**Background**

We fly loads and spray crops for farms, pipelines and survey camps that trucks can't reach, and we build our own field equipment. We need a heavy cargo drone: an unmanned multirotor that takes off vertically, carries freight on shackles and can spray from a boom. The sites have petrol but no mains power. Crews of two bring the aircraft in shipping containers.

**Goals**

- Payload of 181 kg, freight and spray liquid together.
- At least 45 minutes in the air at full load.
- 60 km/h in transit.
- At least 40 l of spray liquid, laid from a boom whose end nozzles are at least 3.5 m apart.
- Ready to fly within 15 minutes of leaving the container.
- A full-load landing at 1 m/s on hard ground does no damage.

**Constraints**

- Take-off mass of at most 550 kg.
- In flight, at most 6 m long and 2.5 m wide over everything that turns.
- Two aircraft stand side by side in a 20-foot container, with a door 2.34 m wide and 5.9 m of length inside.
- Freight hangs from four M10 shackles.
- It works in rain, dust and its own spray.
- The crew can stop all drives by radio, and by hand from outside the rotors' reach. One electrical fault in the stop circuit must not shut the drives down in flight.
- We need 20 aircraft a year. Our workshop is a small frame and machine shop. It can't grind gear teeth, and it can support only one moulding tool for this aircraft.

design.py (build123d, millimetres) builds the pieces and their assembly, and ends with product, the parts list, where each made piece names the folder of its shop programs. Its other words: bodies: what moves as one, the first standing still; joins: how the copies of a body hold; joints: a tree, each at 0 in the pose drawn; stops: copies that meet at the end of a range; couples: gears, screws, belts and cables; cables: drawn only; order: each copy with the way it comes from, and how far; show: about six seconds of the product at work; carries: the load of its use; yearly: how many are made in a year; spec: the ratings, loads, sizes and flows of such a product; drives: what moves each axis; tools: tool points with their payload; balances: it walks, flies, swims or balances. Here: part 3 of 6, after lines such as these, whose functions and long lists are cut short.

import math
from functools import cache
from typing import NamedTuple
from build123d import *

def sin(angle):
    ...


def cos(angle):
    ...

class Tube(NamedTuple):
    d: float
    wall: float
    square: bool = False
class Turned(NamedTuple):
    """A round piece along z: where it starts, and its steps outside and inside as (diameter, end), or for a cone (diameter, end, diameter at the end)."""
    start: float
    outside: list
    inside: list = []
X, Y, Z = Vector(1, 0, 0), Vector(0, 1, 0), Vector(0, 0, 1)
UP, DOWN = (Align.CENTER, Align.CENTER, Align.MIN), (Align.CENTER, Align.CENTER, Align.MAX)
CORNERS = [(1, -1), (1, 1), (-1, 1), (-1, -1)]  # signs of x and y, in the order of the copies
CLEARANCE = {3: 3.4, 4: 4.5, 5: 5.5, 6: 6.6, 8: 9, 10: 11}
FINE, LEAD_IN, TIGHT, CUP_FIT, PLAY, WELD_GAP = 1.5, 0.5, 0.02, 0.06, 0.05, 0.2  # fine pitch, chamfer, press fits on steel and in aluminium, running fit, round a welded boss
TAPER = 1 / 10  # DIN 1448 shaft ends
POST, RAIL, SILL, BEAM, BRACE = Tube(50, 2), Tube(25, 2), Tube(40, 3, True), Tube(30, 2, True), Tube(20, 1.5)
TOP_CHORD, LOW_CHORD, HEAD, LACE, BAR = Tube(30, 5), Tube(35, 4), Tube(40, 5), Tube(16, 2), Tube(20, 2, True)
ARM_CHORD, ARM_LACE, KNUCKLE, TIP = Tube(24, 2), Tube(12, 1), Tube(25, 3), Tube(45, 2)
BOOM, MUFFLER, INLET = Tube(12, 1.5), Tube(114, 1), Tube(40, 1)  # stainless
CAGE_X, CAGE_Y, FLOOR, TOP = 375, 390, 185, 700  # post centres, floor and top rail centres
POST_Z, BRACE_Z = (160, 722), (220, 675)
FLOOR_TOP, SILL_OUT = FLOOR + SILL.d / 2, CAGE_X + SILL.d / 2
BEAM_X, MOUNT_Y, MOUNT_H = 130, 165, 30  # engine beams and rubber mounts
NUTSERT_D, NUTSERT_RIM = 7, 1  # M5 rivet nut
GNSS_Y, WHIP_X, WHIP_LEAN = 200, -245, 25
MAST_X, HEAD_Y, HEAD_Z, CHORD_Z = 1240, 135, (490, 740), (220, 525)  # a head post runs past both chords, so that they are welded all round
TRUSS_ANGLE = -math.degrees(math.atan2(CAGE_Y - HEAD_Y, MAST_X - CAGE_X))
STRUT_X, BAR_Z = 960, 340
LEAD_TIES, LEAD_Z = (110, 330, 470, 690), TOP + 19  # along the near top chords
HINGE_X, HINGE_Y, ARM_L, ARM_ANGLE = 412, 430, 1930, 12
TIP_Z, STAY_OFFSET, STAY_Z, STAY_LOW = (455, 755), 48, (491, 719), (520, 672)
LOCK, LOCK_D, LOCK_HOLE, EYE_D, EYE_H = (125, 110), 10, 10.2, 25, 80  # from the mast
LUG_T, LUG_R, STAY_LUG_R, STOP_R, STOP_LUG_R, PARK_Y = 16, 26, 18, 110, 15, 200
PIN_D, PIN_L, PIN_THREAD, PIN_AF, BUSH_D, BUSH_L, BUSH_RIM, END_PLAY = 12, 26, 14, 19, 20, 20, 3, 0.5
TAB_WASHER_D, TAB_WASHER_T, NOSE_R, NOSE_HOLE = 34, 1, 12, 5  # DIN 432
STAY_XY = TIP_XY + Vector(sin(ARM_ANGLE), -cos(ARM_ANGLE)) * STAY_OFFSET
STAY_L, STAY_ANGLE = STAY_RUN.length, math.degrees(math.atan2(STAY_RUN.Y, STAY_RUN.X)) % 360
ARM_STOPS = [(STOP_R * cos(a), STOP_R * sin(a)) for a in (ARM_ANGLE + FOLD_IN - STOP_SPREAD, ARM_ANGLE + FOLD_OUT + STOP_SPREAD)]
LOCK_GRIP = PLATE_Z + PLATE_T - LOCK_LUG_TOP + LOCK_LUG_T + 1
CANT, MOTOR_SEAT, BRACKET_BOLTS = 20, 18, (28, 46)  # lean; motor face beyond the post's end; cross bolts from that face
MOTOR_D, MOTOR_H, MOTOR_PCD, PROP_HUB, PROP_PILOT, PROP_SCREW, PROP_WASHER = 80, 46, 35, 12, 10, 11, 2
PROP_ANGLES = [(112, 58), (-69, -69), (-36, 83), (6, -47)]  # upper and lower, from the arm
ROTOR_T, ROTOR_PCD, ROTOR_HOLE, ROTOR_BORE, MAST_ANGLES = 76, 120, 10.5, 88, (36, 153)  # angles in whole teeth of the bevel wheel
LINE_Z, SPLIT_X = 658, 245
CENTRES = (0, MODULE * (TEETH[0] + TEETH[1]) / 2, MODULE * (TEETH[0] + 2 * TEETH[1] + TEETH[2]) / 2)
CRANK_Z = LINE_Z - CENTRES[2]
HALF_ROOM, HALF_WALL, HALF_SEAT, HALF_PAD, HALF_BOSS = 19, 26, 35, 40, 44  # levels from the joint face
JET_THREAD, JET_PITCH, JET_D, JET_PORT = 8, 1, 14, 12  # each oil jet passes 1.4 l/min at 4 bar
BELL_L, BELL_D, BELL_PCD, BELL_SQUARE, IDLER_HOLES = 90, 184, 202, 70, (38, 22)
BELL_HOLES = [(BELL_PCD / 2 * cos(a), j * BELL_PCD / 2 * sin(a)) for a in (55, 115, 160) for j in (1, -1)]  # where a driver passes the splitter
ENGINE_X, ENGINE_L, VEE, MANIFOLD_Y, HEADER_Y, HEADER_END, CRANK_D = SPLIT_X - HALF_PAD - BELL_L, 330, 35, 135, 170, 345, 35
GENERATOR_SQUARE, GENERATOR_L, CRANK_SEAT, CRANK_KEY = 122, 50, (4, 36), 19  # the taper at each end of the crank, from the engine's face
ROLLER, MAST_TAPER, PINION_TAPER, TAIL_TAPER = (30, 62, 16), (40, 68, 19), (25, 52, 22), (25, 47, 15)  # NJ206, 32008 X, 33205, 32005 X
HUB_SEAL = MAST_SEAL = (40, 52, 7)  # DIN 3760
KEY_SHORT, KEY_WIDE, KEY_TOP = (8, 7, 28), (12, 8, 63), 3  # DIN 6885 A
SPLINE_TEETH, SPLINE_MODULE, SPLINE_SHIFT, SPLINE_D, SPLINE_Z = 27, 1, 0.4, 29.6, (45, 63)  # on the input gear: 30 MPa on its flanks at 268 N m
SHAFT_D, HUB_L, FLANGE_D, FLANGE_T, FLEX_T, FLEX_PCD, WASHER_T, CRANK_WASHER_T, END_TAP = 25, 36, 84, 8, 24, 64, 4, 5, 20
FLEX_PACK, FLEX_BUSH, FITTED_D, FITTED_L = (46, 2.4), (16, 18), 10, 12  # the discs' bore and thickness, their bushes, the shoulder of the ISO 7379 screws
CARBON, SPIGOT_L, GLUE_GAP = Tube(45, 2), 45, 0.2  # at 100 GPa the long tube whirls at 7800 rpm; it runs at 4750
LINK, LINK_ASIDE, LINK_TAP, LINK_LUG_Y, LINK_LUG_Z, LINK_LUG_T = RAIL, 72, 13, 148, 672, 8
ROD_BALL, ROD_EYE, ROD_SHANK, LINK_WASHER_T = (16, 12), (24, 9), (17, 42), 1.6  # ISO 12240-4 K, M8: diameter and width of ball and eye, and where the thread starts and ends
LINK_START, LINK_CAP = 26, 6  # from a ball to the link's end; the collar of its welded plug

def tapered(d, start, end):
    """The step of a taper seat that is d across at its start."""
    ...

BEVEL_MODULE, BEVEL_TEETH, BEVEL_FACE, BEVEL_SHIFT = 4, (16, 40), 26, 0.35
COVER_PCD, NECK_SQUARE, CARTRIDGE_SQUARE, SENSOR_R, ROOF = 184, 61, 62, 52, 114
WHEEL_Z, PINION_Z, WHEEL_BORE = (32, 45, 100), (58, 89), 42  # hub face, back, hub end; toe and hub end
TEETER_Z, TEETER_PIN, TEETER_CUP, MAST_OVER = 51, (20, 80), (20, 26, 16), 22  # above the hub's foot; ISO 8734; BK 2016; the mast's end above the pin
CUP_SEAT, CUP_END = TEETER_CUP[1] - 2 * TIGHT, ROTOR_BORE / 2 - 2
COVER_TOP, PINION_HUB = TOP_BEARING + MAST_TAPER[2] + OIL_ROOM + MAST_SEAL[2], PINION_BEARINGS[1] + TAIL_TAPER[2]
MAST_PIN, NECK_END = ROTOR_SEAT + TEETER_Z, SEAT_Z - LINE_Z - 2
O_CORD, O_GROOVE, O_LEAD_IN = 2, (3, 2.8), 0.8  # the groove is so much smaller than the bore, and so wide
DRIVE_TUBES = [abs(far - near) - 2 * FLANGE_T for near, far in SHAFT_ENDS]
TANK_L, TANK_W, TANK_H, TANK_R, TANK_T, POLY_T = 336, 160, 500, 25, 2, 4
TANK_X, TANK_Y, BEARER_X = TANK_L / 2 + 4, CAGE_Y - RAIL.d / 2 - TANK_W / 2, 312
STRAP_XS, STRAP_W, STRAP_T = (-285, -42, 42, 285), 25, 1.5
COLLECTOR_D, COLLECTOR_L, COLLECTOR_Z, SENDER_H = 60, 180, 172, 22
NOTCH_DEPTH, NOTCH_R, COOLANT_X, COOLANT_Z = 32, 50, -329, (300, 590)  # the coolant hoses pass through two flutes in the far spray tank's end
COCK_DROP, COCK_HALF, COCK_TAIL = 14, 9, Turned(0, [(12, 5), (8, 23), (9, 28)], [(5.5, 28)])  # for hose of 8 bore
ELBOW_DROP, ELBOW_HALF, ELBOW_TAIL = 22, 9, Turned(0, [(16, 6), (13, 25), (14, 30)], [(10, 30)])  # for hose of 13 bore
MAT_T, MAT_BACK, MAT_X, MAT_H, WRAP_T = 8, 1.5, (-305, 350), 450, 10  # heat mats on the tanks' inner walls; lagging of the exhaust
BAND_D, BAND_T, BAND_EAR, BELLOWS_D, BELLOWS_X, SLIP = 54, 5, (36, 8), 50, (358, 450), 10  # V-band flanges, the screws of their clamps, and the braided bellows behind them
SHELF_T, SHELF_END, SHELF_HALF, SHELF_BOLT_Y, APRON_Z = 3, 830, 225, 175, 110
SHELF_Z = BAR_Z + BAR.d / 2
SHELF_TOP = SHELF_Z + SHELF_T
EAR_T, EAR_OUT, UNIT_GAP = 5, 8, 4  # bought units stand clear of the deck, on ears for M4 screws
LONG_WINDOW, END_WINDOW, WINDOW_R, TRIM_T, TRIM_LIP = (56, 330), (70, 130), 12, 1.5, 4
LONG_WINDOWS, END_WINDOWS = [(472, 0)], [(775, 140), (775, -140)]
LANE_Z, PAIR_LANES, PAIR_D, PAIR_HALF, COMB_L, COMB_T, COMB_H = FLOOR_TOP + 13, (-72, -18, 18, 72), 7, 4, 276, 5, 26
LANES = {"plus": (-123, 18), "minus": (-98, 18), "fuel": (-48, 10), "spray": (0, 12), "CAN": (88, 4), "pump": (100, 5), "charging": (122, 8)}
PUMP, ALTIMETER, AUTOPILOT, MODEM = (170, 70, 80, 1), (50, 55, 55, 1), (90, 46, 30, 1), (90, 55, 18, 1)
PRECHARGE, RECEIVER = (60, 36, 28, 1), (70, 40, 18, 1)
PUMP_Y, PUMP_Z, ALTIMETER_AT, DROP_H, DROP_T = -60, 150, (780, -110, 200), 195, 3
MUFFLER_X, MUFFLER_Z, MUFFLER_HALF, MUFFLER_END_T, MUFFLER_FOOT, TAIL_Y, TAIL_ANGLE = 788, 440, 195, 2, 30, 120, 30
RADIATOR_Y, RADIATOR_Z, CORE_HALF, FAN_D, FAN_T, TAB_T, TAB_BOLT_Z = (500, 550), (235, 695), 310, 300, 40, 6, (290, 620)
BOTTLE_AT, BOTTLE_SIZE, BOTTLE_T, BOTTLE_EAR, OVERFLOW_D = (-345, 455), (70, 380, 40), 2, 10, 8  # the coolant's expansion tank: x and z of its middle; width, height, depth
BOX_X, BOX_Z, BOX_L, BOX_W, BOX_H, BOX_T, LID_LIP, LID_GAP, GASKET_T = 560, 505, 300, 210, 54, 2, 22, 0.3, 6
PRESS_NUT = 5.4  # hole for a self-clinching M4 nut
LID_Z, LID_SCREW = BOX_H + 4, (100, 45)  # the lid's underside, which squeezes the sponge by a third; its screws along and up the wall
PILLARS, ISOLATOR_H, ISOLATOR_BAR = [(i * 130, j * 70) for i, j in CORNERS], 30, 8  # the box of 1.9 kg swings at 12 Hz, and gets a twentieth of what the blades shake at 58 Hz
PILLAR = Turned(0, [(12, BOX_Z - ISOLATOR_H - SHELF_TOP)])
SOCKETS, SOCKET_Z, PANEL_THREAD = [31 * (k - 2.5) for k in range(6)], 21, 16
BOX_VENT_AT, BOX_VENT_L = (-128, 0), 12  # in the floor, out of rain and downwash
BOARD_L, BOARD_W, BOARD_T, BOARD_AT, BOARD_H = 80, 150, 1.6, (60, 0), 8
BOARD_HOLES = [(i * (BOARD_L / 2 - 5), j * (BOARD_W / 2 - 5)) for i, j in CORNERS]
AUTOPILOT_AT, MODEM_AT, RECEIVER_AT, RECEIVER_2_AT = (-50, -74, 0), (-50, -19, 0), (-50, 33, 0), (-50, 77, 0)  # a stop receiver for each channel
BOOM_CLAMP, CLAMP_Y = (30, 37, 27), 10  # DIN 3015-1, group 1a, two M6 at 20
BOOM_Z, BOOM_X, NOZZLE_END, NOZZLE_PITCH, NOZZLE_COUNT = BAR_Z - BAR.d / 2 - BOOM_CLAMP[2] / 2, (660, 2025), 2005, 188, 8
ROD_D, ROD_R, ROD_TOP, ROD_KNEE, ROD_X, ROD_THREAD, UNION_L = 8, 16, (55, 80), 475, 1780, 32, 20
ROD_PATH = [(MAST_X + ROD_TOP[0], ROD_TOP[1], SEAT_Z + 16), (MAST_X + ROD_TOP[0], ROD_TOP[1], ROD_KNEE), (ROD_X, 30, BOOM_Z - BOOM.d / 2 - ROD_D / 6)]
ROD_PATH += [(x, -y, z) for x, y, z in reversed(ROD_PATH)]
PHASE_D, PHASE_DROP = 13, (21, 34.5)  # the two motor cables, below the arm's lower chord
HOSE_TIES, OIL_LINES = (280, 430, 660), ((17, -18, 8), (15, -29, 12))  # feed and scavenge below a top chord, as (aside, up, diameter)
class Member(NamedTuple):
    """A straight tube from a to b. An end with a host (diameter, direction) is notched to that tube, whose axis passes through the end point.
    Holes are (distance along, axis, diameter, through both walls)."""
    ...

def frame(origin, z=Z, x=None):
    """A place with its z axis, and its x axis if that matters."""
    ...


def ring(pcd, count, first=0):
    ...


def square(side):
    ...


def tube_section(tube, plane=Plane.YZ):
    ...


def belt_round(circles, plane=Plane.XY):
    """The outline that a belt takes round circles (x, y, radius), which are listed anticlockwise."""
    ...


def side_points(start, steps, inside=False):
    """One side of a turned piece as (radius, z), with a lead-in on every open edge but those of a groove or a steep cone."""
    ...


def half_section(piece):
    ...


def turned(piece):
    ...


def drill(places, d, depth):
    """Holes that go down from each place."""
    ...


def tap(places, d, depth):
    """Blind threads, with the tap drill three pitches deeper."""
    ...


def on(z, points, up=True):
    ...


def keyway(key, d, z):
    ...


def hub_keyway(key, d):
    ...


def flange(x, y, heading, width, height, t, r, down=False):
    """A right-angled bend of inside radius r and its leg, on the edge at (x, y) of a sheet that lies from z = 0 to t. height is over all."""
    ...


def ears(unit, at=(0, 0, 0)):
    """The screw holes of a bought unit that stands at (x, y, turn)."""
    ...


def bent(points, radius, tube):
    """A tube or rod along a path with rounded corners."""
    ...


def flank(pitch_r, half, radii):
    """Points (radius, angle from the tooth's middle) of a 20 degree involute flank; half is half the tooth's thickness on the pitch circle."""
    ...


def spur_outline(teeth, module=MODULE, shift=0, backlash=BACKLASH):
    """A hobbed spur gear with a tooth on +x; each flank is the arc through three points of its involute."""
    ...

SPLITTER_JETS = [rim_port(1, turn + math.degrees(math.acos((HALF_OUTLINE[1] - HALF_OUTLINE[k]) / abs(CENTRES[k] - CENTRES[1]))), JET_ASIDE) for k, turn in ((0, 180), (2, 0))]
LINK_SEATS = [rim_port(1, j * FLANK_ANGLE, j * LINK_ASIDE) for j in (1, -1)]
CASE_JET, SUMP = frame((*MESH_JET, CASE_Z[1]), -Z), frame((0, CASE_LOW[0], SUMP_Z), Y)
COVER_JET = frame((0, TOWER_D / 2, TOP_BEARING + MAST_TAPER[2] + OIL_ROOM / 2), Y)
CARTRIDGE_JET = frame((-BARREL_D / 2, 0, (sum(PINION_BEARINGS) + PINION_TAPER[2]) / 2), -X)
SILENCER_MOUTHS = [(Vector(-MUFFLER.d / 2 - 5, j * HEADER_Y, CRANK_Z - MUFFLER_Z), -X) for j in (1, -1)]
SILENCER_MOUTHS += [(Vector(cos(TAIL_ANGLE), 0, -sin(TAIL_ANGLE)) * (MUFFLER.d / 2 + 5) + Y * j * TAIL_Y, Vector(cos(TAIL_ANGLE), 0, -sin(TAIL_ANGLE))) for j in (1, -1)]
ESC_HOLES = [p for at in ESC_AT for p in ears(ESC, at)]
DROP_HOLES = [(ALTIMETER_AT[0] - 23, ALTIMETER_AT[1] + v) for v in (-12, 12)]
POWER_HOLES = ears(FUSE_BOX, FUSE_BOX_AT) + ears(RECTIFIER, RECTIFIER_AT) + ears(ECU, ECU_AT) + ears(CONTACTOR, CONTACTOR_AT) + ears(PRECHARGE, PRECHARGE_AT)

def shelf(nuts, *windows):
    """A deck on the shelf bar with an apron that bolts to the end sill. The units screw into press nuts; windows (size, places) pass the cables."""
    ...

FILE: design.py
def make_power_shelf():
    with BuildPart() as part:
        add(shelf(ESC_HOLES + POWER_HOLES, (LONG_WINDOW, LONG_WINDOWS), (END_WINDOW, END_WINDOWS)))
        drill(on(SHELF_T, [(BOX_X + x, y) for x, y in PILLARS]), CLEARANCE[5], SHELF_T)
    return part.part


def make_altimeter_bracket():
    """Hangs under the battery shelf; its leg points up here."""
    with BuildPart() as part:
        Box(26, 44, DROP_T, align=(Align.MAX, Align.CENTER, Align.MIN))
        flange(0, 0, 0, 44, DROP_H, DROP_T, DROP_T)
        drill(on(DROP_T, [(x - ALTIMETER_AT[0] + 2 * DROP_T, y - ALTIMETER_AT[1]) for x, y in DROP_HOLES]), CLEARANCE[4], DROP_T)
        drill([frame((2 * DROP_T, 0, z), X) for z, _ in ears(ALTIMETER, (SHELF_Z - ALTIMETER_AT[2], 0, 0))], PRESS_NUT, DROP_T)
    return part.part


def make_pillar():
    with BuildPart() as part:
        revolve(half_section(PILLAR), Axis.Z)
        tap([frame((0, 0, 0), -Z), frame(Z * PILLAR.outside[0][1])], 5, 12)
    return part.part


def tray(length, width, height):
    """An open box of sheet with notched corners."""
    a, b = length / 2 - 2 * BOX_T, width / 2 - 2 * BOX_T
    with BuildPart() as part:
        Box(2 * a, 2 * b, BOX_T, align=UP)
        for i in (1, -1):
            flange(i * a, 0, 90 - i * 90, 2 * b, height, BOX_T, BOX_T)
            flange(0, i * b, i * 90, 2 * a, height, BOX_T, BOX_T)
    return part.part


UNIT_HOLES = ears(AUTOPILOT, AUTOPILOT_AT) + ears(MODEM, MODEM_AT) + ears(RECEIVER, RECEIVER_AT) + ears(RECEIVER, RECEIVER_2_AT)
BOARD_POSTS = [(BOARD_AT[0] + x, BOARD_AT[1] + y) for x, y in BOARD_HOLES]
LID_L, LID_W = BOX_L + 2 * (BOX_T + LID_GAP), BOX_W + 2 * (BOX_T + LID_GAP)


def make_avionics_tray():
    with BuildPart() as part:
        add(tray(BOX_L, BOX_W, BOX_H))
        for holes, d in ((PILLARS, CLEARANCE[5]), (UNIT_HOLES, PRESS_NUT), (BOARD_POSTS, 4.2), ([BOX_VENT_AT], PANEL_THREAD + 0.5)):
            drill(on(BOX_T, holes), d, BOX_T)
        drill([frame((BOX_L / 2, y, SOCKET_Z), X) for y in SOCKETS], PANEL_THREAD + 0.5, BOX_T)
        drill([frame((i * LID_SCREW[0], j * BOX_W / 2, LID_SCREW[1]), Y * j) for i, j in CORNERS], PRESS_NUT, BOX_T)
    return part.part


def make_avionics_lid():
    """Lies on its top face here."""
    with BuildPart() as part:
        add(tray(LID_L, LID_W, LID_LIP))
        drill([frame((i * LID_SCREW[0], j * LID_W / 2, LID_Z + BOX_T - LID_SCREW[1]), Y * j) for i, j in CORNERS], CLEARANCE[4], BOX_T)
    return part.part


def make_lid_gasket():
    with BuildPart() as part:
        with BuildSketch():
            RectangleRounded(BOX_L - 0.5, BOX_W - 0.5, 3)
            RectangleRounded(BOX_L - 20, BOX_W - 20, 3, mode=Mode.SUBTRACT)
        extrude(amount=GASKET_T)
    return part.part


def make_cable_comb():
    """Each cable is pushed in through a narrow mouth; x here is y in the aircraft."""
    seats = [(y, d, d) for y, d in LANES.values()] + [(y, PAIR_D + 2 * PAIR_HALF, PAIR_D) for y in PAIR_LANES]
    with BuildPart() as part:
        with BuildSketch():
            Rectangle(COMB_L, COMB_H, align=(Align.CENTER, Align.MIN))
            for y, width, d in seats:
                with Locations((y, LANE_Z - FLOOR_TOP)):
                    SlotOverall(width + 0.3, d + 0.3, mode=Mode.SUBTRACT) if width > d else Circle(d / 2 + 0.15, mode=Mode.SUBTRACT)
                    Rectangle(0.7 * d, COMB_H, align=(Align.CENTER, Align.MIN), mode=Mode.SUBTRACT)
        extrude(amount=COMB_T)
    return part.part


def make_interface_board():
    with BuildPart() as part:
        with BuildSketch():
            RectangleRounded(BOARD_L, BOARD_W, 3)
        extrude(amount=BOARD_T)
        drill(on(BOARD_T, BOARD_HOLES), 3.2, BOARD_T)
    return part.part


def make_boom_hanger():
    """Notched where the boom is welded on."""
    with BuildPart() as part:
        add(bent(ROD_PATH, ROD_R, Tube(ROD_D, 0)))
        drill([frame((ROD_X + BOOM.d, 0, BOOM_Z), X)], BOOM.d, 2 * BOOM.d)
    return part.part


# ---------------------------------------------------------------- Bought: fasteners, bearings, seals, gears
SOCKET_HEADS = {3: (5.5, 2.5), 4: (7, 3), 5: (8.5, 4), 6: (10, 5), 8: (13, 6), 10: (16, 8)}  # head, key
NUTS = {5: (8, 4.7), 6: (10, 5.2), 8: (13, 6.8), 10: (16, 8.4), 16: (24, 8)}  # across flats, height; 16 is a thin nut


def hexagon(across, z0, z1, mode=Mode.ADD):
    with BuildSketch(Plane.XY.offset(z0)) as outline:
        RegularPolygon(across / 2, 6, major_radius=False)
    extrude(outline.sketch, amount=z1 - z0, mode=mode)


def rod(a, b, d, mode=Mode.ADD):
    with Locations(frame(a, Vector(b) - Vector(a))):
        Cylinder(d / 2, (Vector(b) - Vector(a)).length, align=UP, mode=mode)


def block(low, high, r=0, mode=Mode.ADD):
    """A box between two corners, with rounded edges."""
    with BuildPart() as box:
        with Locations((Vector(low) + Vector(high)) / 2):
            Box(*[abs(v) for v in Vector(high) - Vector(low)])
        if r:
            fillet(box.edges(), r)
    add(box.part, mode=mode)


@cache
def make_screw(d, length):
    head, key = SOCKET_HEADS[d]
    with BuildPart() as part:
        Cylinder(head / 2, d, align=UP)
        Cylinder(d / 2, length, align=DOWN)
        hexagon(key, 0.45 * d, d, Mode.SUBTRACT)
    return part.part


def make_fitted_screw():
    with BuildPart() as part:
        revolve(half_section(Turned(-FITTED_L - 13, [(8, -FITTED_L), (FITTED_D - TIGHT, 0), (16, 7)])), Axis.Z)
        hexagon(5, 3, 7, Mode.SUBTRACT)
    return part.part


def make_tab_washer():
    """As set: its nose stands in the lug, and its rim is bent up against a flat of the pin's head, which lies on z = 0."""
    flat, t = (PIN_AF + PLAY) / 2, TAB_WASHER_T
    with BuildPart() as part:
        Cylinder(TAB_WASHER_D / 2, t, align=DOWN)
        block((-TAB_WASHER_D, flat + t, -t), (TAB_WASHER_D, TAB_WASHER_D, 0), mode=Mode.SUBTRACT)
        block((-10, flat, 0), (10, flat + t, 5))
        block((-TAB_WASHER_D, -2.2, -t), (-NOSE_R - t / 2, 2.2, 0), mode=Mode.SUBTRACT)
        block((-NOSE_R - t / 2, -2.2, -t - 4), (t / 2 - NOSE_R, 2.2, -t))
        drill(on(0, [(0, 0)]), PIN_THREAD + 1, t)
    return part.part


def make_button_screw():
    with BuildPart() as part:
        Cone(9.5 / 2, 2, 2.75, align=UP)
        Cylinder(2.5, 12, align=DOWN)
        hexagon(3, 1, 3, Mode.SUBTRACT)
    return part.part


@cache
def make_nut(d, locking=True):
    across, height = NUTS[d]
    with BuildPart() as part:
        hexagon(across, 0, height)
        if locking:
            Cylinder(0.47 * across, height + 0.3 * d, align=UP)
        Cylinder(d / 2, 4 * height, mode=Mode.SUBTRACT)
    return part.part


@cache
def make_sleeve(bore, d, length):
    with BuildPart() as part:
        Cylinder(d / 2, length, align=UP)
        if bore:
            Cylinder(bore / 2, length, align=UP, mode=Mode.SUBTRACT)
    return part.part


def make_rivet_nut():
    with BuildPart() as part:
        Cylinder(5, NUTSERT_RIM, align=UP)
        Cylinder(NUTSERT_D / 2, 11, align=DOWN)
        Cylinder(2.5, 30, mode=Mode.SUBTRACT)
    return part.part


def make_press_nut():
    with BuildPart() as part:
        Cylinder(3.95, 2, align=UP)
        Cylinder(PRESS_NUT / 2, 0.9, align=DOWN)
        Cylinder(2, 6, mode=Mode.SUBTRACT)
    return part.part


def make_tube_plug(tube):
    bore = tube.d - 2 * tube.wall
    return turned(Turned(-14, [(bore + 0.6, 0), (tube.d, 4)], [(bore - 4, 0), (0, 4)]))


def make_key(key):
    with BuildPart() as part:
        with BuildSketch():
            SlotOverall(key[2], key[0])
        extrude(amount=key[1])
    return part.part


def make_inner_ring(bearing):
    bore, d, width = bearing
    return turned(Turned(0, [(bore + 0.32 * (d - bore), width)], [(bore, width)]))


def make_outer_ring(bearing):
    bore, d, width = bearing
    race, rollers = d - 0.3 * (d - bore), bore + 0.32 * (d - bore) + 0.1
    return turned(Turned(0, [(d, width)], [(race, 2), (rollers, width - 2), (race, width)]))


def raceway(bearing, z):
    """The radius over a taper roller bearing's rollers, z from their large end."""
    return bearing[1] / 2 - 2 - z * sin(15) / cos(15)


def make_cone(bearing):
    """The inner ring of a taper roller bearing with its rollers, large end down."""
    bore, _, width = bearing
    with BuildPart() as part:
        with BuildSketch(Plane.XZ):
            Polygon((raceway(bearing, 0), 0), (raceway(bearing, width - 2), width - 2), (bore / 2 + 3, width - 2), (bore / 2 + 3, width), *side_points(0, [(bore, width)], inside=True)[::-1], align=None)
        revolve(axis=Axis.Z)
    return part.part


def make_cup(bearing):
    _, d, width = bearing
    with BuildPart() as part:
        with BuildSketch(Plane.XZ):
            Polygon(*side_points(4, [(d, width)]), *[(raceway(bearing, z) + PLAY / 2, z) for z in (width, 4)], align=None)
        revolve(axis=Axis.Z)
    return part.part


def make_seal(seal):
    """The lip is on the oil side, at z = 0."""
    bore, d, width = seal
    with BuildPart() as part:
        with BuildSketch(Plane.XZ):
            Polygon((bore / 2 - 0.15, 2), (bore / 2 + 1.5, 0.5), (bore / 2 + 2.5, 0.5), (bore / 2 + 2.5, width - 2), (d / 2 - 1.5, width - 2), (d / 2 - 1.5, 0), (d / 2 - LEAD_IN, 0), (d / 2, LEAD_IN),
                    (d / 2, width), (bore / 2 + 0.8, width), (bore / 2 + 0.8, 4), align=None)
        revolve(axis=Axis.Z)
    return part.part


def make_o_ring(bore):
    with BuildPart() as part:
        Torus((bore - O_GROOVE[0] + O_CORD) / 2, O_CORD / 2)
    return part.part


def bevel(teeth, mates, shift, rim, hub, bore, key, first_gap):
    """A straight bevel gear with its apex at the origin. rim: how far the blank goes under the pitch cone at heel and toe; hub: the rest of its section."""
    m, cone = BEVEL_MODULE, math.degrees(math.atan2(teeth, mates))
    length = m * math.hypot(teeth, mates) / 2
    along, out, toe = Vector(sin(cone), 0, cos(cone)), Vector(cos(cone), 0, -sin(cone)), 1 - BEVEL_FACE / length
    heel, virtual, addendum = along * length, m * teeth / 2 / cos(cone), m * (1 + shift)
    blank = [heel * toe - out * rim[1], (heel + out * addendum) * toe, heel + out * addendum, heel - out * rim[0]]
    root = virtual + addendum - 2.25 * m
    side = flank(virtual, (m * (math.pi / 2 + 2 * shift * math.tan(math.radians(20))) - 0.4) / 2, [root, root + 1.2 * m, root + 2.4 * m])
    half_pitch = 180 / teeth * cos(cone)
    flanks = [[heel + out * (r * cos(half_pitch - a) - virtual) + Y * j * r * sin(half_pitch - a) for r, a in side] for j in (1, -1)]
    peak = heel + out * (addendum + m)
    lines = [(flanks[0][0], flanks[1][0]), (flanks[0][-1], peak), (flanks[1][-1], peak)]
    outline = lambda f: Wire([*(Edge.make_three_point_arc(*[p * f for p in points]) for points in flanks), *(Edge.make_line(a * f, b * f) for a, b in lines)])
    gap = Solid.make_loft([outline(toe - 0.05), outline(1.05)], ruled=True)
    with BuildPart() as part:
        with BuildSketch(Plane.XZ):
            Polygon(*[(p.X, p.Z) for p in blank], *hub, align=None)
        revolve(axis=Axis.Z)
        with PolarLocations(0, teeth, first_gap):
            add(gap, mode=Mode.SUBTRACT)
        Cylinder(bore / 2, 4 * length, mode=Mode.SUBTRACT)
        hub_keyway(key, bore)
    return part.part

def make_bevel_pinion():
    toe, end = PINION_Z
    return bevel(*BEVEL_TEETH, BEVEL_SHIFT, (8, 5), [(18, end - 7), (18, end), (0, end), (0, toe), (17, toe)], SHAFT_D, KEY_SHORT, 180 / BEVEL_TEETH[0])


def make_bevel_wheel():
    face, back, end = WHEEL_Z
    with BuildPart() as part:
        add(bevel(*BEVEL_TEETH[::-1], -BEVEL_SHIFT, (13, 9), [(72, back), (32, back), (32, end), (0, end), (0, face), (50, face)], WHEEL_BORE, KEY_WIDE, 0))
        drill(on(back, ring(2 * SENSOR_R, 6)), 14, 4)  # pockets that the speed sensor counts
    return part.part


def make_flex_disc():
    """A pack of thin steel discs. Three bushes stand on the hub and three on the flange; each keeps clear of the other side, so the pack can bend."""
    (bore, thickness), (d, length) = FLEX_PACK, FLEX_BUSH
    seats = on(0, ring(FLEX_PCD, 3), up=False) + on(FLEX_T, ring(FLEX_PCD, 3, 60))
    with BuildPart() as part:
        with Locations((0, 0, (FLEX_T - thickness) / 2)):
            add(make_sleeve(bore, FLANGE_D, thickness))
        with Locations(*seats):
            Cylinder(d / 2, length, align=DOWN)
        drill(seats, 8, length)
        drill(seats, FITTED_D, FITTED_L - FLANGE_T + 0.5)
    return part.part


def make_carbon_tube(k):
    return make_sleeve(CARBON.d - 2 * CARBON.wall, CARBON.d, DRIVE_TUBES[k])


def make_teeter_bearing():
    """A closed cup with its needles as a plain band, mouth down; its end is at z = 0."""
    bore, d, length = TEETER_CUP
    return turned(Turned(-length, [(d, 0)], [(bore + TIGHT + PLAY, TEETER_PIN[1] / 2 + 2 * PLAY - CUP_END), (0, 0)]))


def make_rod_end():
    """The eye lies round z, and the shank along x."""
    (d, width), (start, end) = ROD_EYE, ROD_SHANK
    with BuildPart() as part:
        Cylinder(d / 2, width)
        rod((d / 2 - 2, 0, 0), (start, 0, 0), 7)
        rod((start, 0, 0), (end, 0, 0), 8)
        Sphere((ROD_BALL[0] + PLAY) / 2, mode=Mode.SUBTRACT)
    return part.part


def make_rod_end_ball():
    d, width = ROD_BALL
    with BuildPart() as part:
        Sphere(d / 2)
        Cylinder(d, width, mode=Mode.INTERSECT)
        Cylinder((8 + PLAY) / 2, d, mode=Mode.SUBTRACT)
    return part.part


def make_plug(height):
    """M12 x 1.5 drain plug, or with a taller head a breather or a hose union."""
    with BuildPart() as part:
        Cylinder(6, 7, align=DOWN)
        hexagon(17, 0, 6)
        Cylinder(8, height, align=UP)
    return part.part


def make_oil_jet():
    """A swivel tee on a taper thread, with the jet in its tip; hoses meet its body from both sides. The last of each chain is an elbow of the same sizes, with one port."""
    with BuildPart() as part:
        Cylinder(JET_THREAD / 2, 6, align=DOWN)
        hexagon(12, 0, 5)
        rod((0, 0, 5), (0, 0, JET_PORT + 6), JET_D)
    return part.part


def make_speed_sensor():
    reach = ROOF - WHEEL_Z[1] - 1.5
    with BuildPart() as part:
        Cylinder(5, reach, align=DOWN)
        Cylinder(6, 10, align=DOWN)
        hexagon(17, 0, 6)
        Cylinder(8, 22, align=UP)
    return part.part


def make_bobbin(d, height, thread, stud):
    """A rubber mount on z = 0 with a stud on top and a thread beneath."""
    with BuildPart() as part:
        Cylinder(d / 2, height, align=UP)
        Cylinder(thread / 2, height + stud, align=UP)
        drill(on(0, [(0, 0)], up=False), thread, 0.6 * height)
    return part.part


def make_isolator():
    """Two bars in loops of wire rope, with a thread on z = 0 and a stud on top."""
    rope = 1.2
    with BuildPart() as part:
        with Locations((0, 0, 0), (0, 0, ISOLATOR_H - ISOLATOR_BAR)):
            Box(28, 10, ISOLATOR_BAR, align=UP)
        with Locations(*[frame((x, 0, ISOLATOR_H / 2), X, Z) for x in (-9, 9)]):
            Torus((ISOLATOR_H - ISOLATOR_BAR) / 2, rope / 2)
        rod((0, 0, ISOLATOR_H), (0, 0, ISOLATOR_H + 10), 5)
        drill(on(0, [(0, 0)], up=False), 5, ISOLATOR_BAR)
    return part.part


def make_lock_pin():
    with BuildPart() as part:
        Cylinder((LOCK_D - PLAY) / 2, LOCK_GRIP + 8, align=DOWN)
        Cylinder(11, 12, align=UP)
        Cylinder(3.5, 15, align=UP)
    return part.part


# ---------------------------------------------------------------- Bought: engine and its units
FOOT_Z = FLOOR_TOP + MOUNT_H - CRANK_Z
ENGINE_FEET = [(i * BEAM_X - ENGINE_X, j * MOUNT_Y) for i, j in CORNERS]


def engine_bank():
    """Two cylinders under their head and cam covers, upright."""
    with BuildPart() as part:
        with BuildSketch(Plane.YZ):
            Polygon((55, 40), (55, 190), (70, 190), (70, 238), (60, 258), (14, 258), (8, 240), (-8, 240), (-14, 258), (-60, 258), (-70, 238), (-70, 190), (-55, 190), (-55, 40), align=None)
        extrude(amount=128, both=True)
        for x in (-55, 55):
            rod((x, 0, 235), (x, 0, 264), 26)  # ignition coils
    return part.part


def make_engine():
    """The origin is the middle of the flywheel face."""
    with BuildPart() as part:
        crankcase = belt_round([(-80, FOOT_Z + 22, 14), (80, FOOT_Z + 22, 14), (100, -100, 15), (100, 65, 15), (-100, 65, 15), (-100, -100, 15)], Plane.YZ.offset(-ENGINE_L))
        extrude(crankcase, amount=ENGINE_L - 20)
        rod((-30, 0, 0), (0, 0, 0), 220)  # flywheel housing
        with Locations(*[(i * BEAM_X - ENGINE_X - 10, 0, FOOT_Z) for i in (1, -1)]):
            Box(76, 2 * MOUNT_Y + 56, 26, align=UP)
        with Locations(*[Pos(j * 10 - 175, 0, 0) * Rot(-j * VEE, 0, 0) for j in (1, -1)]):
            add(engine_bank())
        for j in (1, -1):  # manifold, turbocharger and outlet, all in their blankets
            rod((-255, j * MANIFOLD_Y, 0), (90, j * MANIFOLD_Y, 0), 48)
            rod((80, j * MANIFOLD_Y, 0), (150, j * MANIFOLD_Y, 0), 80)
            rod((130, j * MANIFOLD_Y, 0), (186, j * HEADER_Y, 0), 42)
            rod((172, j * HEADER_Y, 0), (205, j * HEADER_Y, 0), 50)
            rod((200, j * HEADER_Y, 0), (HEADER_END - ENGINE_X, j * HEADER_Y, 0), INLET.d)
            rod((HEADER_END - ENGINE_X - BAND_T, j * HEADER_Y, 0), (HEADER_END - ENGINE_X, j * HEADER_Y, 0), BAND_D)  # V-band flange
        with Locations(*[(x, j * (MANIFOLD_Y - 4), 0) for x in (-225, -120) for j in (1, -1)]):
            Cylinder(13, 160, align=UP)
        rod((-280, 0, 100), (-70, 0, 100), 64)  # plenum
        rod((-175, 140, -90), (-25, 140, -90), 76)  # starter
        rod((-150, -90, -90), (-150, -190, -90), 70)  # oil filter on its oil-to-water cooler
        drill([frame((0, 0, 0), X)], CRANK_D + 0.1, ENGINE_L)
        drill([frame((0, 0, 0), X)], BELL_D, 5)
        drill([frame((0, -v, u), X) for u, v in BELL_HOLES], 8, 20)
        drill([frame((-ENGINE_L, y, z), -X) for y, z in square(GENERATOR_SQUARE)], 6, 16)
        drill(on(FOOT_Z, ENGINE_FEET, up=False), 10, 22)
    return part.part


CRANK_END = CRANK_SEAT[1] - 1
CRANK_FACES = [Location(), Pos(0, 0, -ENGINE_L) * Rot(180, 0, 0)]  # clutch and generator, z outward
CRANK_KEYED = (KEY_SHORT, CRANK_D - TAPER * (CRANK_KEY - CRANK_SEAT[0]), CRANK_KEY)


def make_crankshaft():
    """Each end has a keyed taper and an M10 thread."""
    with BuildPart() as half:
        revolve(half_section(Turned(-ENGINE_L / 2 - 1, [(CRANK_D, CRANK_SEAT[0]), tapered(CRANK_D, CRANK_SEAT[0], CRANK_END)])), Axis.Z)
        keyway(*CRANK_KEYED)
        drill(on(CRANK_END, [(0, 0)]), 10, 28)
    with BuildPart() as part:
        with Locations(*CRANK_FACES):
            add(half.part)
    return part.part


def on_crank(outside, recess):
    """A hub on one of the crank's tapers, recessed for the washer that draws it home."""
    with BuildPart() as part:
        revolve(half_section(Turned(CRANK_SEAT[0], outside, [tapered(CRANK_D, *CRANK_SEAT), (recess, outside[-1][1])])), Axis.Z)
        hub_keyway(*CRANK_KEYED[:2])
    return part.part


CLUTCH_END = SPLIT_X - HALF_SEAT - ENGINE_X
DRUM_WEB = SPLIT_X - ENGINE_X - SPLINE_Z[1] - 1


def make_clutch_shoes():
    with BuildPart() as part:
        add(on_crank([(60, 18), (160, 52)], 56))
        with Locations(Pos(0, 0, 35)), PolarLocations(65, 4, 45):
            Box(40, 6, 40, mode=Mode.SUBTRACT)
    return part.part


def make_clutch_drum():
    """Its splined hub is clamped against the input gear's bearing."""
    with BuildPart() as part:
        revolve(half_section(Turned(14, [(170, DRUM_WEB + 6), (HUB_SEAL[0], CLUTCH_END - 2), (36, CLUTCH_END)], [(160, DRUM_WEB), (SHAFT_D, CLUTCH_END - 2), (ROLLER[0] + 1, CLUTCH_END)])), Axis.Z)
        extrude(spur_outline(SPLINE_TEETH, SPLINE_MODULE, SPLINE_SHIFT + 0.1, 0), amount=CLUTCH_END, dir=Z, mode=Mode.SUBTRACT)
    return part.part


def make_generator_stator():
    with BuildPart() as part:
        revolve(half_section(Turned(0, [(190, 8), (156, GENERATOR_L)], [(102, GENERATOR_L - 4), (60, GENERATOR_L)])), Axis.Z)
        drill(on(8, square(GENERATOR_SQUARE)), CLEARANCE[6], 8)
        drill(on(GENERATOR_L, ring(82, 8)), 14, 5)
    return part.part


def make_generator_rotor():
    return on_crank([(100, GENERATOR_L - 8)], 56)


RADIATOR_HALF = CAGE_X - TAB_T / 2
RADIATOR_SEATS = [frame((i * RADIATOR_HALF, sum(RADIATOR_Y) / 2, z), X * i) for i in (1, -1) for z in TAB_BOLT_Z]
BOTTLE = frame((BOTTLE_AT[0], RADIATOR_Y[1], BOTTLE_AT[1]), Y, -X)
BOTTLE_HOLES = [(0, j * (BOTTLE_SIZE[1] / 2 + BOTTLE_EAR)) for j in (1, -1)]
BOTTLE_SEATS = [BOTTLE * seat for seat in on(0, BOTTLE_HOLES)]
BOTTLE_NIPPLE = Vector(BOTTLE_AT[0] - COOLANT_X, BOTTLE_SIZE[1] / 2 + 12, BOTTLE_SIZE[2] - 10)


def make_radiator():
    """With its side tanks, filler and two guarded fans, which draw the air outward; in the frame of the aircraft."""
    (near, far), (low, high) = RADIATOR_Y, RADIATOR_Z
    middle = (low + high) / 2
    with BuildPart() as part:
        block((-CORE_HALF, near + 1, low + 4), (CORE_HALF, far - 1, high - 4))
        for i in (1, -1):
            block((i * CORE_HALF, near, low), (i * (RADIATOR_HALF - 7), far, high), 4)
            rod((i * CORE_HALF / 2, far - 1, middle), (i * CORE_HALF / 2, far + FAN_T, middle), FAN_D)
            with Locations(frame((i * CORE_HALF / 2, far + FAN_T, middle), -Y)), PolarLocations(95, 7):
                Cylinder(38, FAN_T - 10, align=UP, mode=Mode.SUBTRACT)
        rod((COOLANT_X, (near + far) / 2, high - 4), (COOLANT_X, (near + far) / 2, high + 14), 40)
        with Locations(*RADIATOR_SEATS):
            Cylinder(14, 8, align=DOWN)
        drill(RADIATOR_SEATS, 8, 16)
        drill(BOTTLE_SEATS, 5, 12)
    return part.part


def make_expansion_tank():
    """Lies on the radiator's side tank at z = 0, with y upward. Hot coolant comes in past the radiator's cap, and is drawn back through the dip tube as it cools."""
    (width, height, depth), t = BOTTLE_SIZE, BOTTLE_T
    neck, dip = Vector(width / 2 - 16, height / 2, depth / 2), BOTTLE_NIPPLE - Y * height
    with BuildPart() as part:
        block((-width / 2, -height / 2, 0), (width / 2, height / 2, depth), 2 * t)
        block((-BOTTLE_EAR, -height / 2 - 2 * BOTTLE_EAR, 0), (BOTTLE_EAR, height / 2 + 2 * BOTTLE_EAR, EAR_T))
        rod(neck, neck + Y * 16, 26)  # filler with its vented cap
        block((t - width / 2, t - height / 2, t), (width / 2 - t, height / 2 - t, depth - t), t, Mode.SUBTRACT)
        rod(neck - Y * t, neck + Y * 16, 2, Mode.SUBTRACT)
        rod(dip, BOTTLE_NIPPLE, OVERFLOW_D - 2)
        rod(dip, BOTTLE_NIPPLE, OVERFLOW_D - 4, Mode.SUBTRACT)
        drill(on(EAR_T, BOTTLE_HOLES), CLEARANCE[5], EAR_T)
    return part.part


def make_cap(thread, d, depth):
    with BuildPart() as part:
        revolve(half_section(Turned(-depth, [(d, 6)], [(thread, 0), (0, 6)])), Axis.Z)
        with PolarLocations(d / 2 + 2.5, 12):
            Cylinder(4, 4 * depth, mode=Mode.SUBTRACT)
    return part.part


def make_hose_end(tail, d):
    """The end of a hose on a tank's tail, with its screw clip."""
    (bore, bead), (_, tip) = tail.outside[-2:]
    with BuildPart() as part:
        rod((0, 0, 8), (0, 0, tip), d)
        rod((0, 0, bead - 11), (0, 0, bead - 2), d + 1.6)
        rod((d / 2 + 2.5, -8, bead - 6.5), (d / 2 + 2.5, 8, bead - 6.5), 7)
        rod((0, 0, 0), (0, 0, tip), bore, Mode.SUBTRACT)
    return part.part


def make_fuel_cock():
    """An angle ball valve under the tank, open as drawn; z is down, and its tail and lever point along x."""
    with BuildPart() as part:
        Cylinder(6, 7, align=DOWN)
        hexagon(17, 0, 5)
        block((-COCK_HALF, -COCK_HALF, 5), (COCK_HALF, COCK_HALF, COCK_DROP + COCK_HALF), 1)
        rod((0, -COCK_HALF, COCK_DROP), (0, -COCK_HALF - 4, COCK_DROP), 8)
        block((-6, -COCK_HALF - 4, COCK_DROP - 6), (36, -COCK_HALF - 7, COCK_DROP + 6), 1)
        with Locations(frame((COCK_HALF, 0, COCK_DROP), X)):
            add(turned(COCK_TAIL))
        rod((0, 0, -7), (0, 0, COCK_DROP + 4), 7, Mode.SUBTRACT)
        rod((0, 0, COCK_DROP), (COCK_HALF + 1, 0, COCK_DROP), COCK_TAIL.inside[0][0], Mode.SUBTRACT)
    return part.part


def make_level_sender():
    """Its probe ends just above the tank's floor; the collector's vent hose meets its head."""
    with BuildPart() as part:
        Cylinder(4.5, TANK_H - 2, align=DOWN)
        Cylinder(6, 7, align=DOWN)
        hexagon(17, 0, 6)
        Cylinder(8, SENDER_H, align=UP)
    return part.part


COLLECTOR_SEAT = FLOOR_TOP - BEAM.d - NUTSERT_RIM


def make_fuel_collector():
    """Hangs between the engine beams, below both tanks, and stays full while an outlet is uncovered; in the frame of the aircraft."""
    with BuildPart() as part:
        rod((-COLLECTOR_L / 2, 0, COLLECTOR_Z), (COLLECTOR_L / 2, 0, COLLECTOR_Z), COLLECTOR_D)
        fillet(part.edges().filter_by(GeomType.CIRCLE), 4)
        block((-BEAM_X - 10, -12, COLLECTOR_SEAT - EAR_T), (BEAM_X + 10, 12, COLLECTOR_SEAT))
        drill(on(COLLECTOR_SEAT, [(i * BEAM_X, 0) for i in (1, -1)]), CLEARANCE[5], EAR_T)
    return part.part


def make_spray_outlet():
    """An elbow under the tank; z is down, and its tail points along x."""
    with BuildPart() as part:
        revolve(half_section(Turned(-POLY_T, [(19.8, 0), (32, 6)])), Axis.Z)
        block((-ELBOW_HALF, -ELBOW_HALF, 5), (ELBOW_HALF, ELBOW_HALF, ELBOW_DROP + ELBOW_HALF))
        with Locations(frame((ELBOW_HALF, 0, ELBOW_DROP), X)):
            add(turned(ELBOW_TAIL))
        rod((0, 0, -POLY_T), (0, 0, ELBOW_DROP + 6), 12, Mode.SUBTRACT)
        rod((0, 0, ELBOW_DROP), (ELBOW_HALF + 1, 0, ELBOW_DROP), ELBOW_TAIL.inside[0][0], Mode.SUBTRACT)
    return part.part


def make_heat_mat():
    """Its back lies on the two tanks of a side, at y = 0. The straps run through tunnels, out of the heat."""
    with BuildPart() as part:
        block((MAT_X[0], -MAT_T, -MAT_H / 2), (MAT_X[1], 0, MAT_H / 2))
        with Locations(*[(x, -MAT_BACK - STRAP_T / 2, 0) for x in STRAP_XS]):
            Box(STRAP_W + 1, STRAP_T, MAT_H, mode=Mode.SUBTRACT)
    return part.part


def make_bellows():
    """Along z, which is the aircraft's x: V-band flange, braided bellows with a liner, and a socket for the pipe."""
    start, end = BELLOWS_X
    return turned(Turned(HEADER_END, [(BAND_D, HEADER_END + BAND_T), (INLET.d, start), (BELLOWS_D, end)], [(INLET.d - 2 * INLET.wall, end - SLIP), (INLET.d + WELD_GAP, end)]))


def make_band_clamp():
    """One of two halves, round the flanges that meet at z = 0; the ear on -x is tapped."""
    (ear, top), half = BAND_EAR, BAND_T + 2
    with BuildPart() as part:
        Cylinder(BAND_D / 2 + 3, 2 * half)
        Box(2 * (ear + half), 2 * top, 2 * half)
        Cylinder(BAND_D / 2, 2 * BAND_T, mode=Mode.SUBTRACT)
        Cylinder(INLET.d / 2 + 2, 2 * half, mode=Mode.SUBTRACT)
        split(bisect_by=Plane.ZX.offset(1))
        for x, d in ((ear, CLEARANCE[6]), (-ear, 6)):
            drill([frame((x, top, 0), Y)], d, top)
    return part.part


def make_pipe_wrap():
    start, end = BELLOWS_X[0], MUFFLER_X - MUFFLER.d / 2 - WRAP_T - 1
    return turned(Turned(start, [(BELLOWS_D + 2 * WRAP_T, BELLOWS_X[1] + WRAP_T), (INLET.d + 2 * WRAP_T, end)], [(BELLOWS_D, BELLOWS_X[1]), (INLET.d, end)]))


def make_silencer_wrap():
    with BuildPart() as part:
        extrude(tube_section(Tube(MUFFLER.d + 2 * WRAP_T, WRAP_T), Plane.XZ), amount=MUFFLER_HALF - 1, both=True)
        drill([frame(at + way * WRAP_T, way) for at, way in SILENCER_MOUTHS], INLET.d + 1, MUFFLER.d / 2)
    return part.part


def make_edge_trim(window):
    """A U-section strip round a window of a shelf."""
    with BuildPart() as part:
        for z, height, grow, mode in ((-TRIM_T, SHELF_T + 2 * TRIM_T, TRIM_LIP, Mode.ADD), (0, SHELF_T, TRIM_LIP + 1, Mode.SUBTRACT), (0, SHELF_T, 0, Mode.ADD), (-TRIM_T, SHELF_T + 2 * TRIM_T, -TRIM_T, Mode.SUBTRACT)):
            with BuildSketch(Plane.XY.offset(z)):
                RectangleRounded(window[0] + 2 * grow, window[1] + 2 * grow, WINDOW_R + grow)
            extrude(amount=height, mode=mode)
    return part.part


def make_corner_seal():
    """Sealant in an open corner of the avionics tray, whose floor ends at the origin."""
    side = 2 * BOX_T
    with BuildPart() as part:
        block((0, 0, 0), (side, side, BOX_H))
        block((-side, -side, BOX_T), (BOX_T, BOX_T, BOX_H))
        with Locations((-4 * side, -4 * side, 0)):
            add(tray(10 * side, 10 * side, BOX_H), mode=Mode.SUBTRACT)
    return part.part


def strap_round(gap):
    y0, z1 = TANK_Y - TANK_W / 2 + TANK_R, FLOOR_TOP + TANK_H - TANK_R
    corners = [(y0, FLOOR_TOP + TANK_R, TANK_R), (CAGE_Y - SILL.d / 2, FLOOR - SILL.d / 2, 0), (CAGE_Y + SILL.d / 2, FLOOR - SILL.d / 2, 0), (CAGE_Y + SILL.d / 2, FLOOR_TOP, 0), (CAGE_Y, TOP, RAIL.d / 2), (y0, z1, TANK_R)]
    corners += [(TANK_Y - TANK_W / 2 - MAT_BACK, FLOOR_TOP + (TANK_H + way * MAT_H) / 2, 0) for way in (1, -1)]
    return belt_round([(y, z, r + gap) for y, z, r in corners], Plane.YZ)


def make_strap():
    """Through a heat mat and round its tank, the side sill and the side rail."""
    with BuildPart() as part:
        extrude(strap_round(STRAP_T), amount=STRAP_W / 2, both=True)
        block((-16, CAGE_Y + 15, 430), (16, CAGE_Y + 23, 470))  # buckle
        extrude(strap_round(0), amount=20, both=True, mode=Mode.SUBTRACT)
    return part.part


# ---------------------------------------------------------------- Bought: electrics and spray kit
def make_motor_stator():
    with BuildPart() as part:
        revolve(half_section(Turned(0, [(64, 7), (44, 11), (68, 33)], [(0, 7), (12.1, 33)])), Axis.Z)
        with Locations(Pos(0, 0, 22)), PolarLocations(31, 12):
            Box(14, 2.5, 22, mode=Mode.SUBTRACT)  # slots between the wound teeth
        block((28, -8, 0), (MOTOR_D / 2 + 2, 8, 7))  # lead outlet
        drill(on(0, ring(MOTOR_PCD, 4, 45), up=False), 4, 9)
    return part.part


def make_motor_rotor():
    with BuildPart() as part:
        revolve(half_section(Turned(9, [(MOTOR_D, 40), (34, MOTOR_H), (PROP_PILOT - PLAY, MOTOR_H + 6)], [(69, 36), (0, MOTOR_H + 6)])), Axis.Z)
        rod((0, 0, 8), (0, 0, 37), 12)
        drill(on(40, ring(52, 8, 22.5)), 13, 4)
        drill(on(MOTOR_H, ring(2 * PROP_SCREW, 2)), 4, 9)
    return part.part


def cased(unit, fins=0, radius=4):
    """A unit in its case, on ears, with cooling grooves if it has them."""
    length, width, height, _ = unit
    with BuildPart() as part:
        with Locations(Pos(0, 0, height)):
            Box(length, width, height - UNIT_GAP, align=DOWN)
        fillet(part.edges().filter_by(Axis.Z), radius)
        for x, y in ears(unit):
            block((x - math.copysign(EAR_OUT + 6, x), y - 7, 0), (x + math.copysign(6, x), y + 7, EAR_T))
        drill(on(EAR_T, ears(unit)), CLEARANCE[4], EAR_T)
        if fins:
            with Locations(Pos(0, 0, height)), GridLocations(1, width / (fins + 1), 1, fins):
                Box(0.6 * length, 4, 5, align=DOWN, mode=Mode.SUBTRACT)
    return part.part


def make_pump():
    length, width, height, _ = PUMP
    with BuildPart() as part:
        add(cased((length, 40, 12, 1)))
        rod((-length / 2 + 4, 0, height - width / 2 - 2), (30, 0, height - width / 2 - 2), width - 2)  # motor
        block((15, -width / 2 - 2, 6), (length / 2 - 4, width / 2 + 2, height), 4)  # head and filter
    return part.part


def make_panel_part(d, height, behind):
    """A socket with its plug, the stop button or the master switch: M16 x 1.5 through a wall, the wall's face at z = 0."""
    with BuildPart() as part:
        revolve(half_section(Turned(-behind, [(13, -12), (PANEL_THREAD, 0), (22, 8), (18, 14), (d, height)])), Axis.Z)
    return part.part


def make_box_vent():
    """M16 x 1.5 through a wall whose outer face is at z = 0. Air passes its windows and the membrane behind them, so the barometer reads the pressure outside."""
    with BuildPart() as part:
        Cylinder(PANEL_THREAD / 2, BOX_VENT_L, align=DOWN)
        hexagon(22, 0, 3)
        Cylinder(10, 9, align=UP)
        drill(on(7.5, [(0, 0)]), 10, BOX_VENT_L + 7.5)
        drill([frame((x, y, 5.5), (x, y, 0)) for x, y in ring(20, 4)], 3, 6)
    return part.part


def make_gnss_antenna():
    """Its stud passes down through the end rail."""
    with BuildPart() as part:
        Cylinder(22, 12, align=UP)
        fillet(part.edges().sort_by(Axis.Z)[-1], 6)
        Cylinder(2.5, RAIL.d + 9, align=DOWN)
    return part.part


def make_whip_antenna():
    """Its stud passes up through the side sill. The foot is a spring, so the whip leans away when the gear sinks."""
    tip = Vector(sin(WHIP_LEAN), 0, -cos(WHIP_LEAN)) * 145 - Z * 14
    with BuildPart() as part:
        Cylinder(4, SILL.d + 12, align=UP)
        Cylinder(9, 20, align=DOWN)
        rod((0, 0, -14), tip, 15)
    return part.part


def make_nozzle():
    """Saddle, anti-drip valve above and flat-fan tip beneath."""
    with BuildPart() as part:
        revolve(half_section(Turned(-36, [(9, -30), (19, -18), (14, 6), (17, 16)], [(2, -30), (4, 0), (0, 16)])), Axis.Z)
        rod((-10, 0, 0), (10, 0, 0), 18)
        rod((-11, 0, 0), (11, 0, 0), BOOM.d, Mode.SUBTRACT)
    return part.part


def make_boom_cap():
    return turned(Turned(-9, [(16, 3)], [(BOOM.d, 0), (0, 3)]))


def make_boom_union():
    """The hose enters at the far end."""
    return turned(Turned(-16, [(20, UNION_L)], [(BOOM.d, 0), (9, UNION_L)]))


CLAMP_HALF = BOOM_CLAMP[2] / 2


def make_boom_clamp():
    with BuildPart() as part:
        Box(*BOOM_CLAMP)
        rod((-BAR.d, 0, 0), (BAR.d, 0, 0), BOOM.d, Mode.SUBTRACT)
        drill(on(CLAMP_HALF, [(0, j * CLAMP_Y) for j in (1, -1)]), CLEARANCE[6], 2 * CLAMP_HALF)
    return part.part


def tie(width, *circles):
    """A cable tie round a chord, which runs along x, and its cables, each as (y, z, radius)."""
    loop = lambda gap: belt_round([(y, z, r + gap) for y, z, r in circles], Plane.YZ)
    with BuildPart() as part:
        extrude(loop(1.5), amount=width / 2, both=True)
        extrude(loop(0), amount=width, both=True, mode=Mode.SUBTRACT)
    return part.part


def make_cable_tie():
    return tie(9, (0, 0, ARM_CHORD.d / 2), (0, -PHASE_DROP[1], PHASE_D / 2 + 0.5))


def make_lead_tie():
    return tie(4.8, (0, 0, TOP_CHORD.d / 2), (6, LEAD_Z - TOP, 2.5), (-6, LEAD_Z - TOP, 2.5))


def make_hose_tie():
    return tie(4.8, (0, 0, TOP_CHORD.d / 2), *[(-aside, up, d / 2 + 0.5) for aside, up, d in OIL_LINES])


# ---------------------------------------------------------------- Where the copies stand
OVER = Rot(180, 0, 0)
ENDS = [Location(), Rot(0, 0, 180)]  # right and left
LEFT = ENDS[1]


def lift(z):
    return Pos(0, 0, z)


def corners(x, y, heading):
    """A frame on the floor in each quarter, mirrored from the one at +x, +y."""
    return [frame((i * x, j * y, 0), Z, (i * cos(heading), j * sin(heading), 0)) for i, j in CORNERS]


def within(frames, *places):
    return [f * (p.plane.location if isinstance(p, Member) else p) for f in frames for p in places]


def point(place, *xyz):
    return (place * Pos(*xyz)).position


def toward(place, *xyz):
    return point(place, *xyz) - place.position


def stands(at):
    return Pos(at[0], at[1], SHELF_TOP) * Rot(0, 0, at[2])


def steering_unit(k, side):
    """Places of the bracket, the stator, the rotor and the propeller of arm k's upper (1) or lower (-1) unit."""
    (i, j), along = CORNERS[k], toward(ARMS[k], 1, 0, 0)
    out = toward(ARMS[k], 0, i * j, 0)
    thrust, across = out * sin(CANT) + Z * cos(CANT), out * cos(CANT) - Z * sin(CANT)
    seat = point(ARMS[k], ARM_L, 0, TIP_Z[side > 0] + side * MOTOR_SEAT)
    spin = along.rotate(Axis((0, 0, 0), thrust), PROP_ANGLES[k][side < 0])
    return (frame(seat, thrust * -side, thrust.cross(across)), frame(seat, thrust * side, -along), frame(seat, thrust * side, spin),
            frame(seat + thrust * side * (MOTOR_H + PROP_HUB / 2), thrust, spin))


TRUSSES, ARMS, STAYS = corners(CAGE_X, CAGE_Y, TRUSS_ANGLE), corners(HINGE_X, HINGE_Y, ARM_ANGLE), corners(STAY_XY.X, STAY_XY.Y, STAY_ANGLE)
BRACKETS, STATORS, ROTORS, PROPS = zip(*[steering_unit(k, side) for k in range(4) for side in (1, -1)])
HANDS = [side * i * j for i, j in CORNERS for side in (1, -1)]  # the two of a pair turn opposite ways
BOXES = within(ENDS, Pos(MAST_X, 0, LINE_Z))
MASTS = [box * Rot(0, 0, angle) for box, angle in zip(BOXES, MAST_ANGLES)]
PINIONS = within(BOXES, frame((0, 0, 0), -X, Z))
CRANK, SPLITTER = frame((ENGINE_X, 0, CRANK_Z), X, Z), frame((SPLIT_X, 0, CRANK_Z), X, Z)
CRANK_ENDS = within([CRANK], *CRANK_FACES)
GENERATOR, CARTRIDGES = CRANK_ENDS[1], within(PINIONS, Rot(0, 0, 180))
GEARS = [SPLITTER * Pos(x, 0, 0) for x in CENTRES]
TEETERS = within(MASTS, frame((0, 0, MAST_PIN), Y, X))
LINK_PADS = [pad for seat, j in zip(LINK_SEATS, (-1, 1)) for pad in (SPLITTER * seat, frame((STRUT_X, j * (LINK_LUG_Y + LINK_LUG_T), LINK_LUG_Z), Y * j, X))]  # near link, then far; z along the bolts
BALLS = within(LINK_PADS, lift(LINK_WASHER_T + ROD_BALL[1] / 2))
EYES = [frame(ball.position, way.cross(toward(ball, 0, 0, 1)).cross(way), way) for n, ball in enumerate(BALLS) for way in [BALLS[n ^ 1].position - ball.position]]
LINK_FACES = within(EYES, frame((LINK_START, 0, 0), -X))
ENGINE_LINK = Member(LINK, (LINK_START + LINK_CAP, 0, 0), ((BALLS[1].position - BALLS[0].position).length - LINK_START - LINK_CAP, 0, 0))
JETS = [jet for box, cartridge in zip(BOXES, CARTRIDGES) for jet in (box * CASE_JET, cartridge * CARTRIDGE_JET, box * COVER_JET)] + within([SPLITTER], *SPLITTER_JETS[::-1])
JOURNALS = within(GEARS, Location(), OVER)  # each gear's two ends, z outward
HUBS = within(JOURNALS[4:], lift(HALF_SEAT)) + within(PINIONS, lift(PINION_HUB))
FLANGES = within(HUBS, lift(HUB_L + FLEX_T))
WASHERS = within(HUBS, lift(HUB_L)) + within(PINIONS, lift(PINION_Z[0]) * OVER) + [JOURNALS[1] * lift(SPLINE_Z[1] + 1)]
LUGS = [frame((i * HINGE_X, j * HINGE_Y, z + LUG_T * (i * j < 0)), Z * i * j, X * i) for i, j in CORNERS for z in (POST_Z[1], POST_Z[0] - LUG_T)]
STAY_LUGS = [frame(stay.position + Z * z, Z, stay.position - point(arm, ARM_L, 0, 0)) for arm, stay in zip(ARMS, STAYS) for z in (STAY_Z[1], STAY_Z[0] - LUG_T)]
PIN_HEADS = [frame(point(lug, 0, 0, LUG_T / 2) + out * (LUG_T / 2 + TAB_WASHER_T), out, toward(lug, 1, 0, 0)) for lug, out in zip(LUGS + STAY_LUGS, [Z, -Z] * 8)]
STOP_HEADS = [[frame((i * (HINGE_X + x), j * (HINGE_Y + y), z), out) for i, j in CORNERS for x, y in ARM_STOPS] for z, out in ((POST_Z[1] + LUG_T, Z), (POST_Z[0] - LUG_T, -Z))]
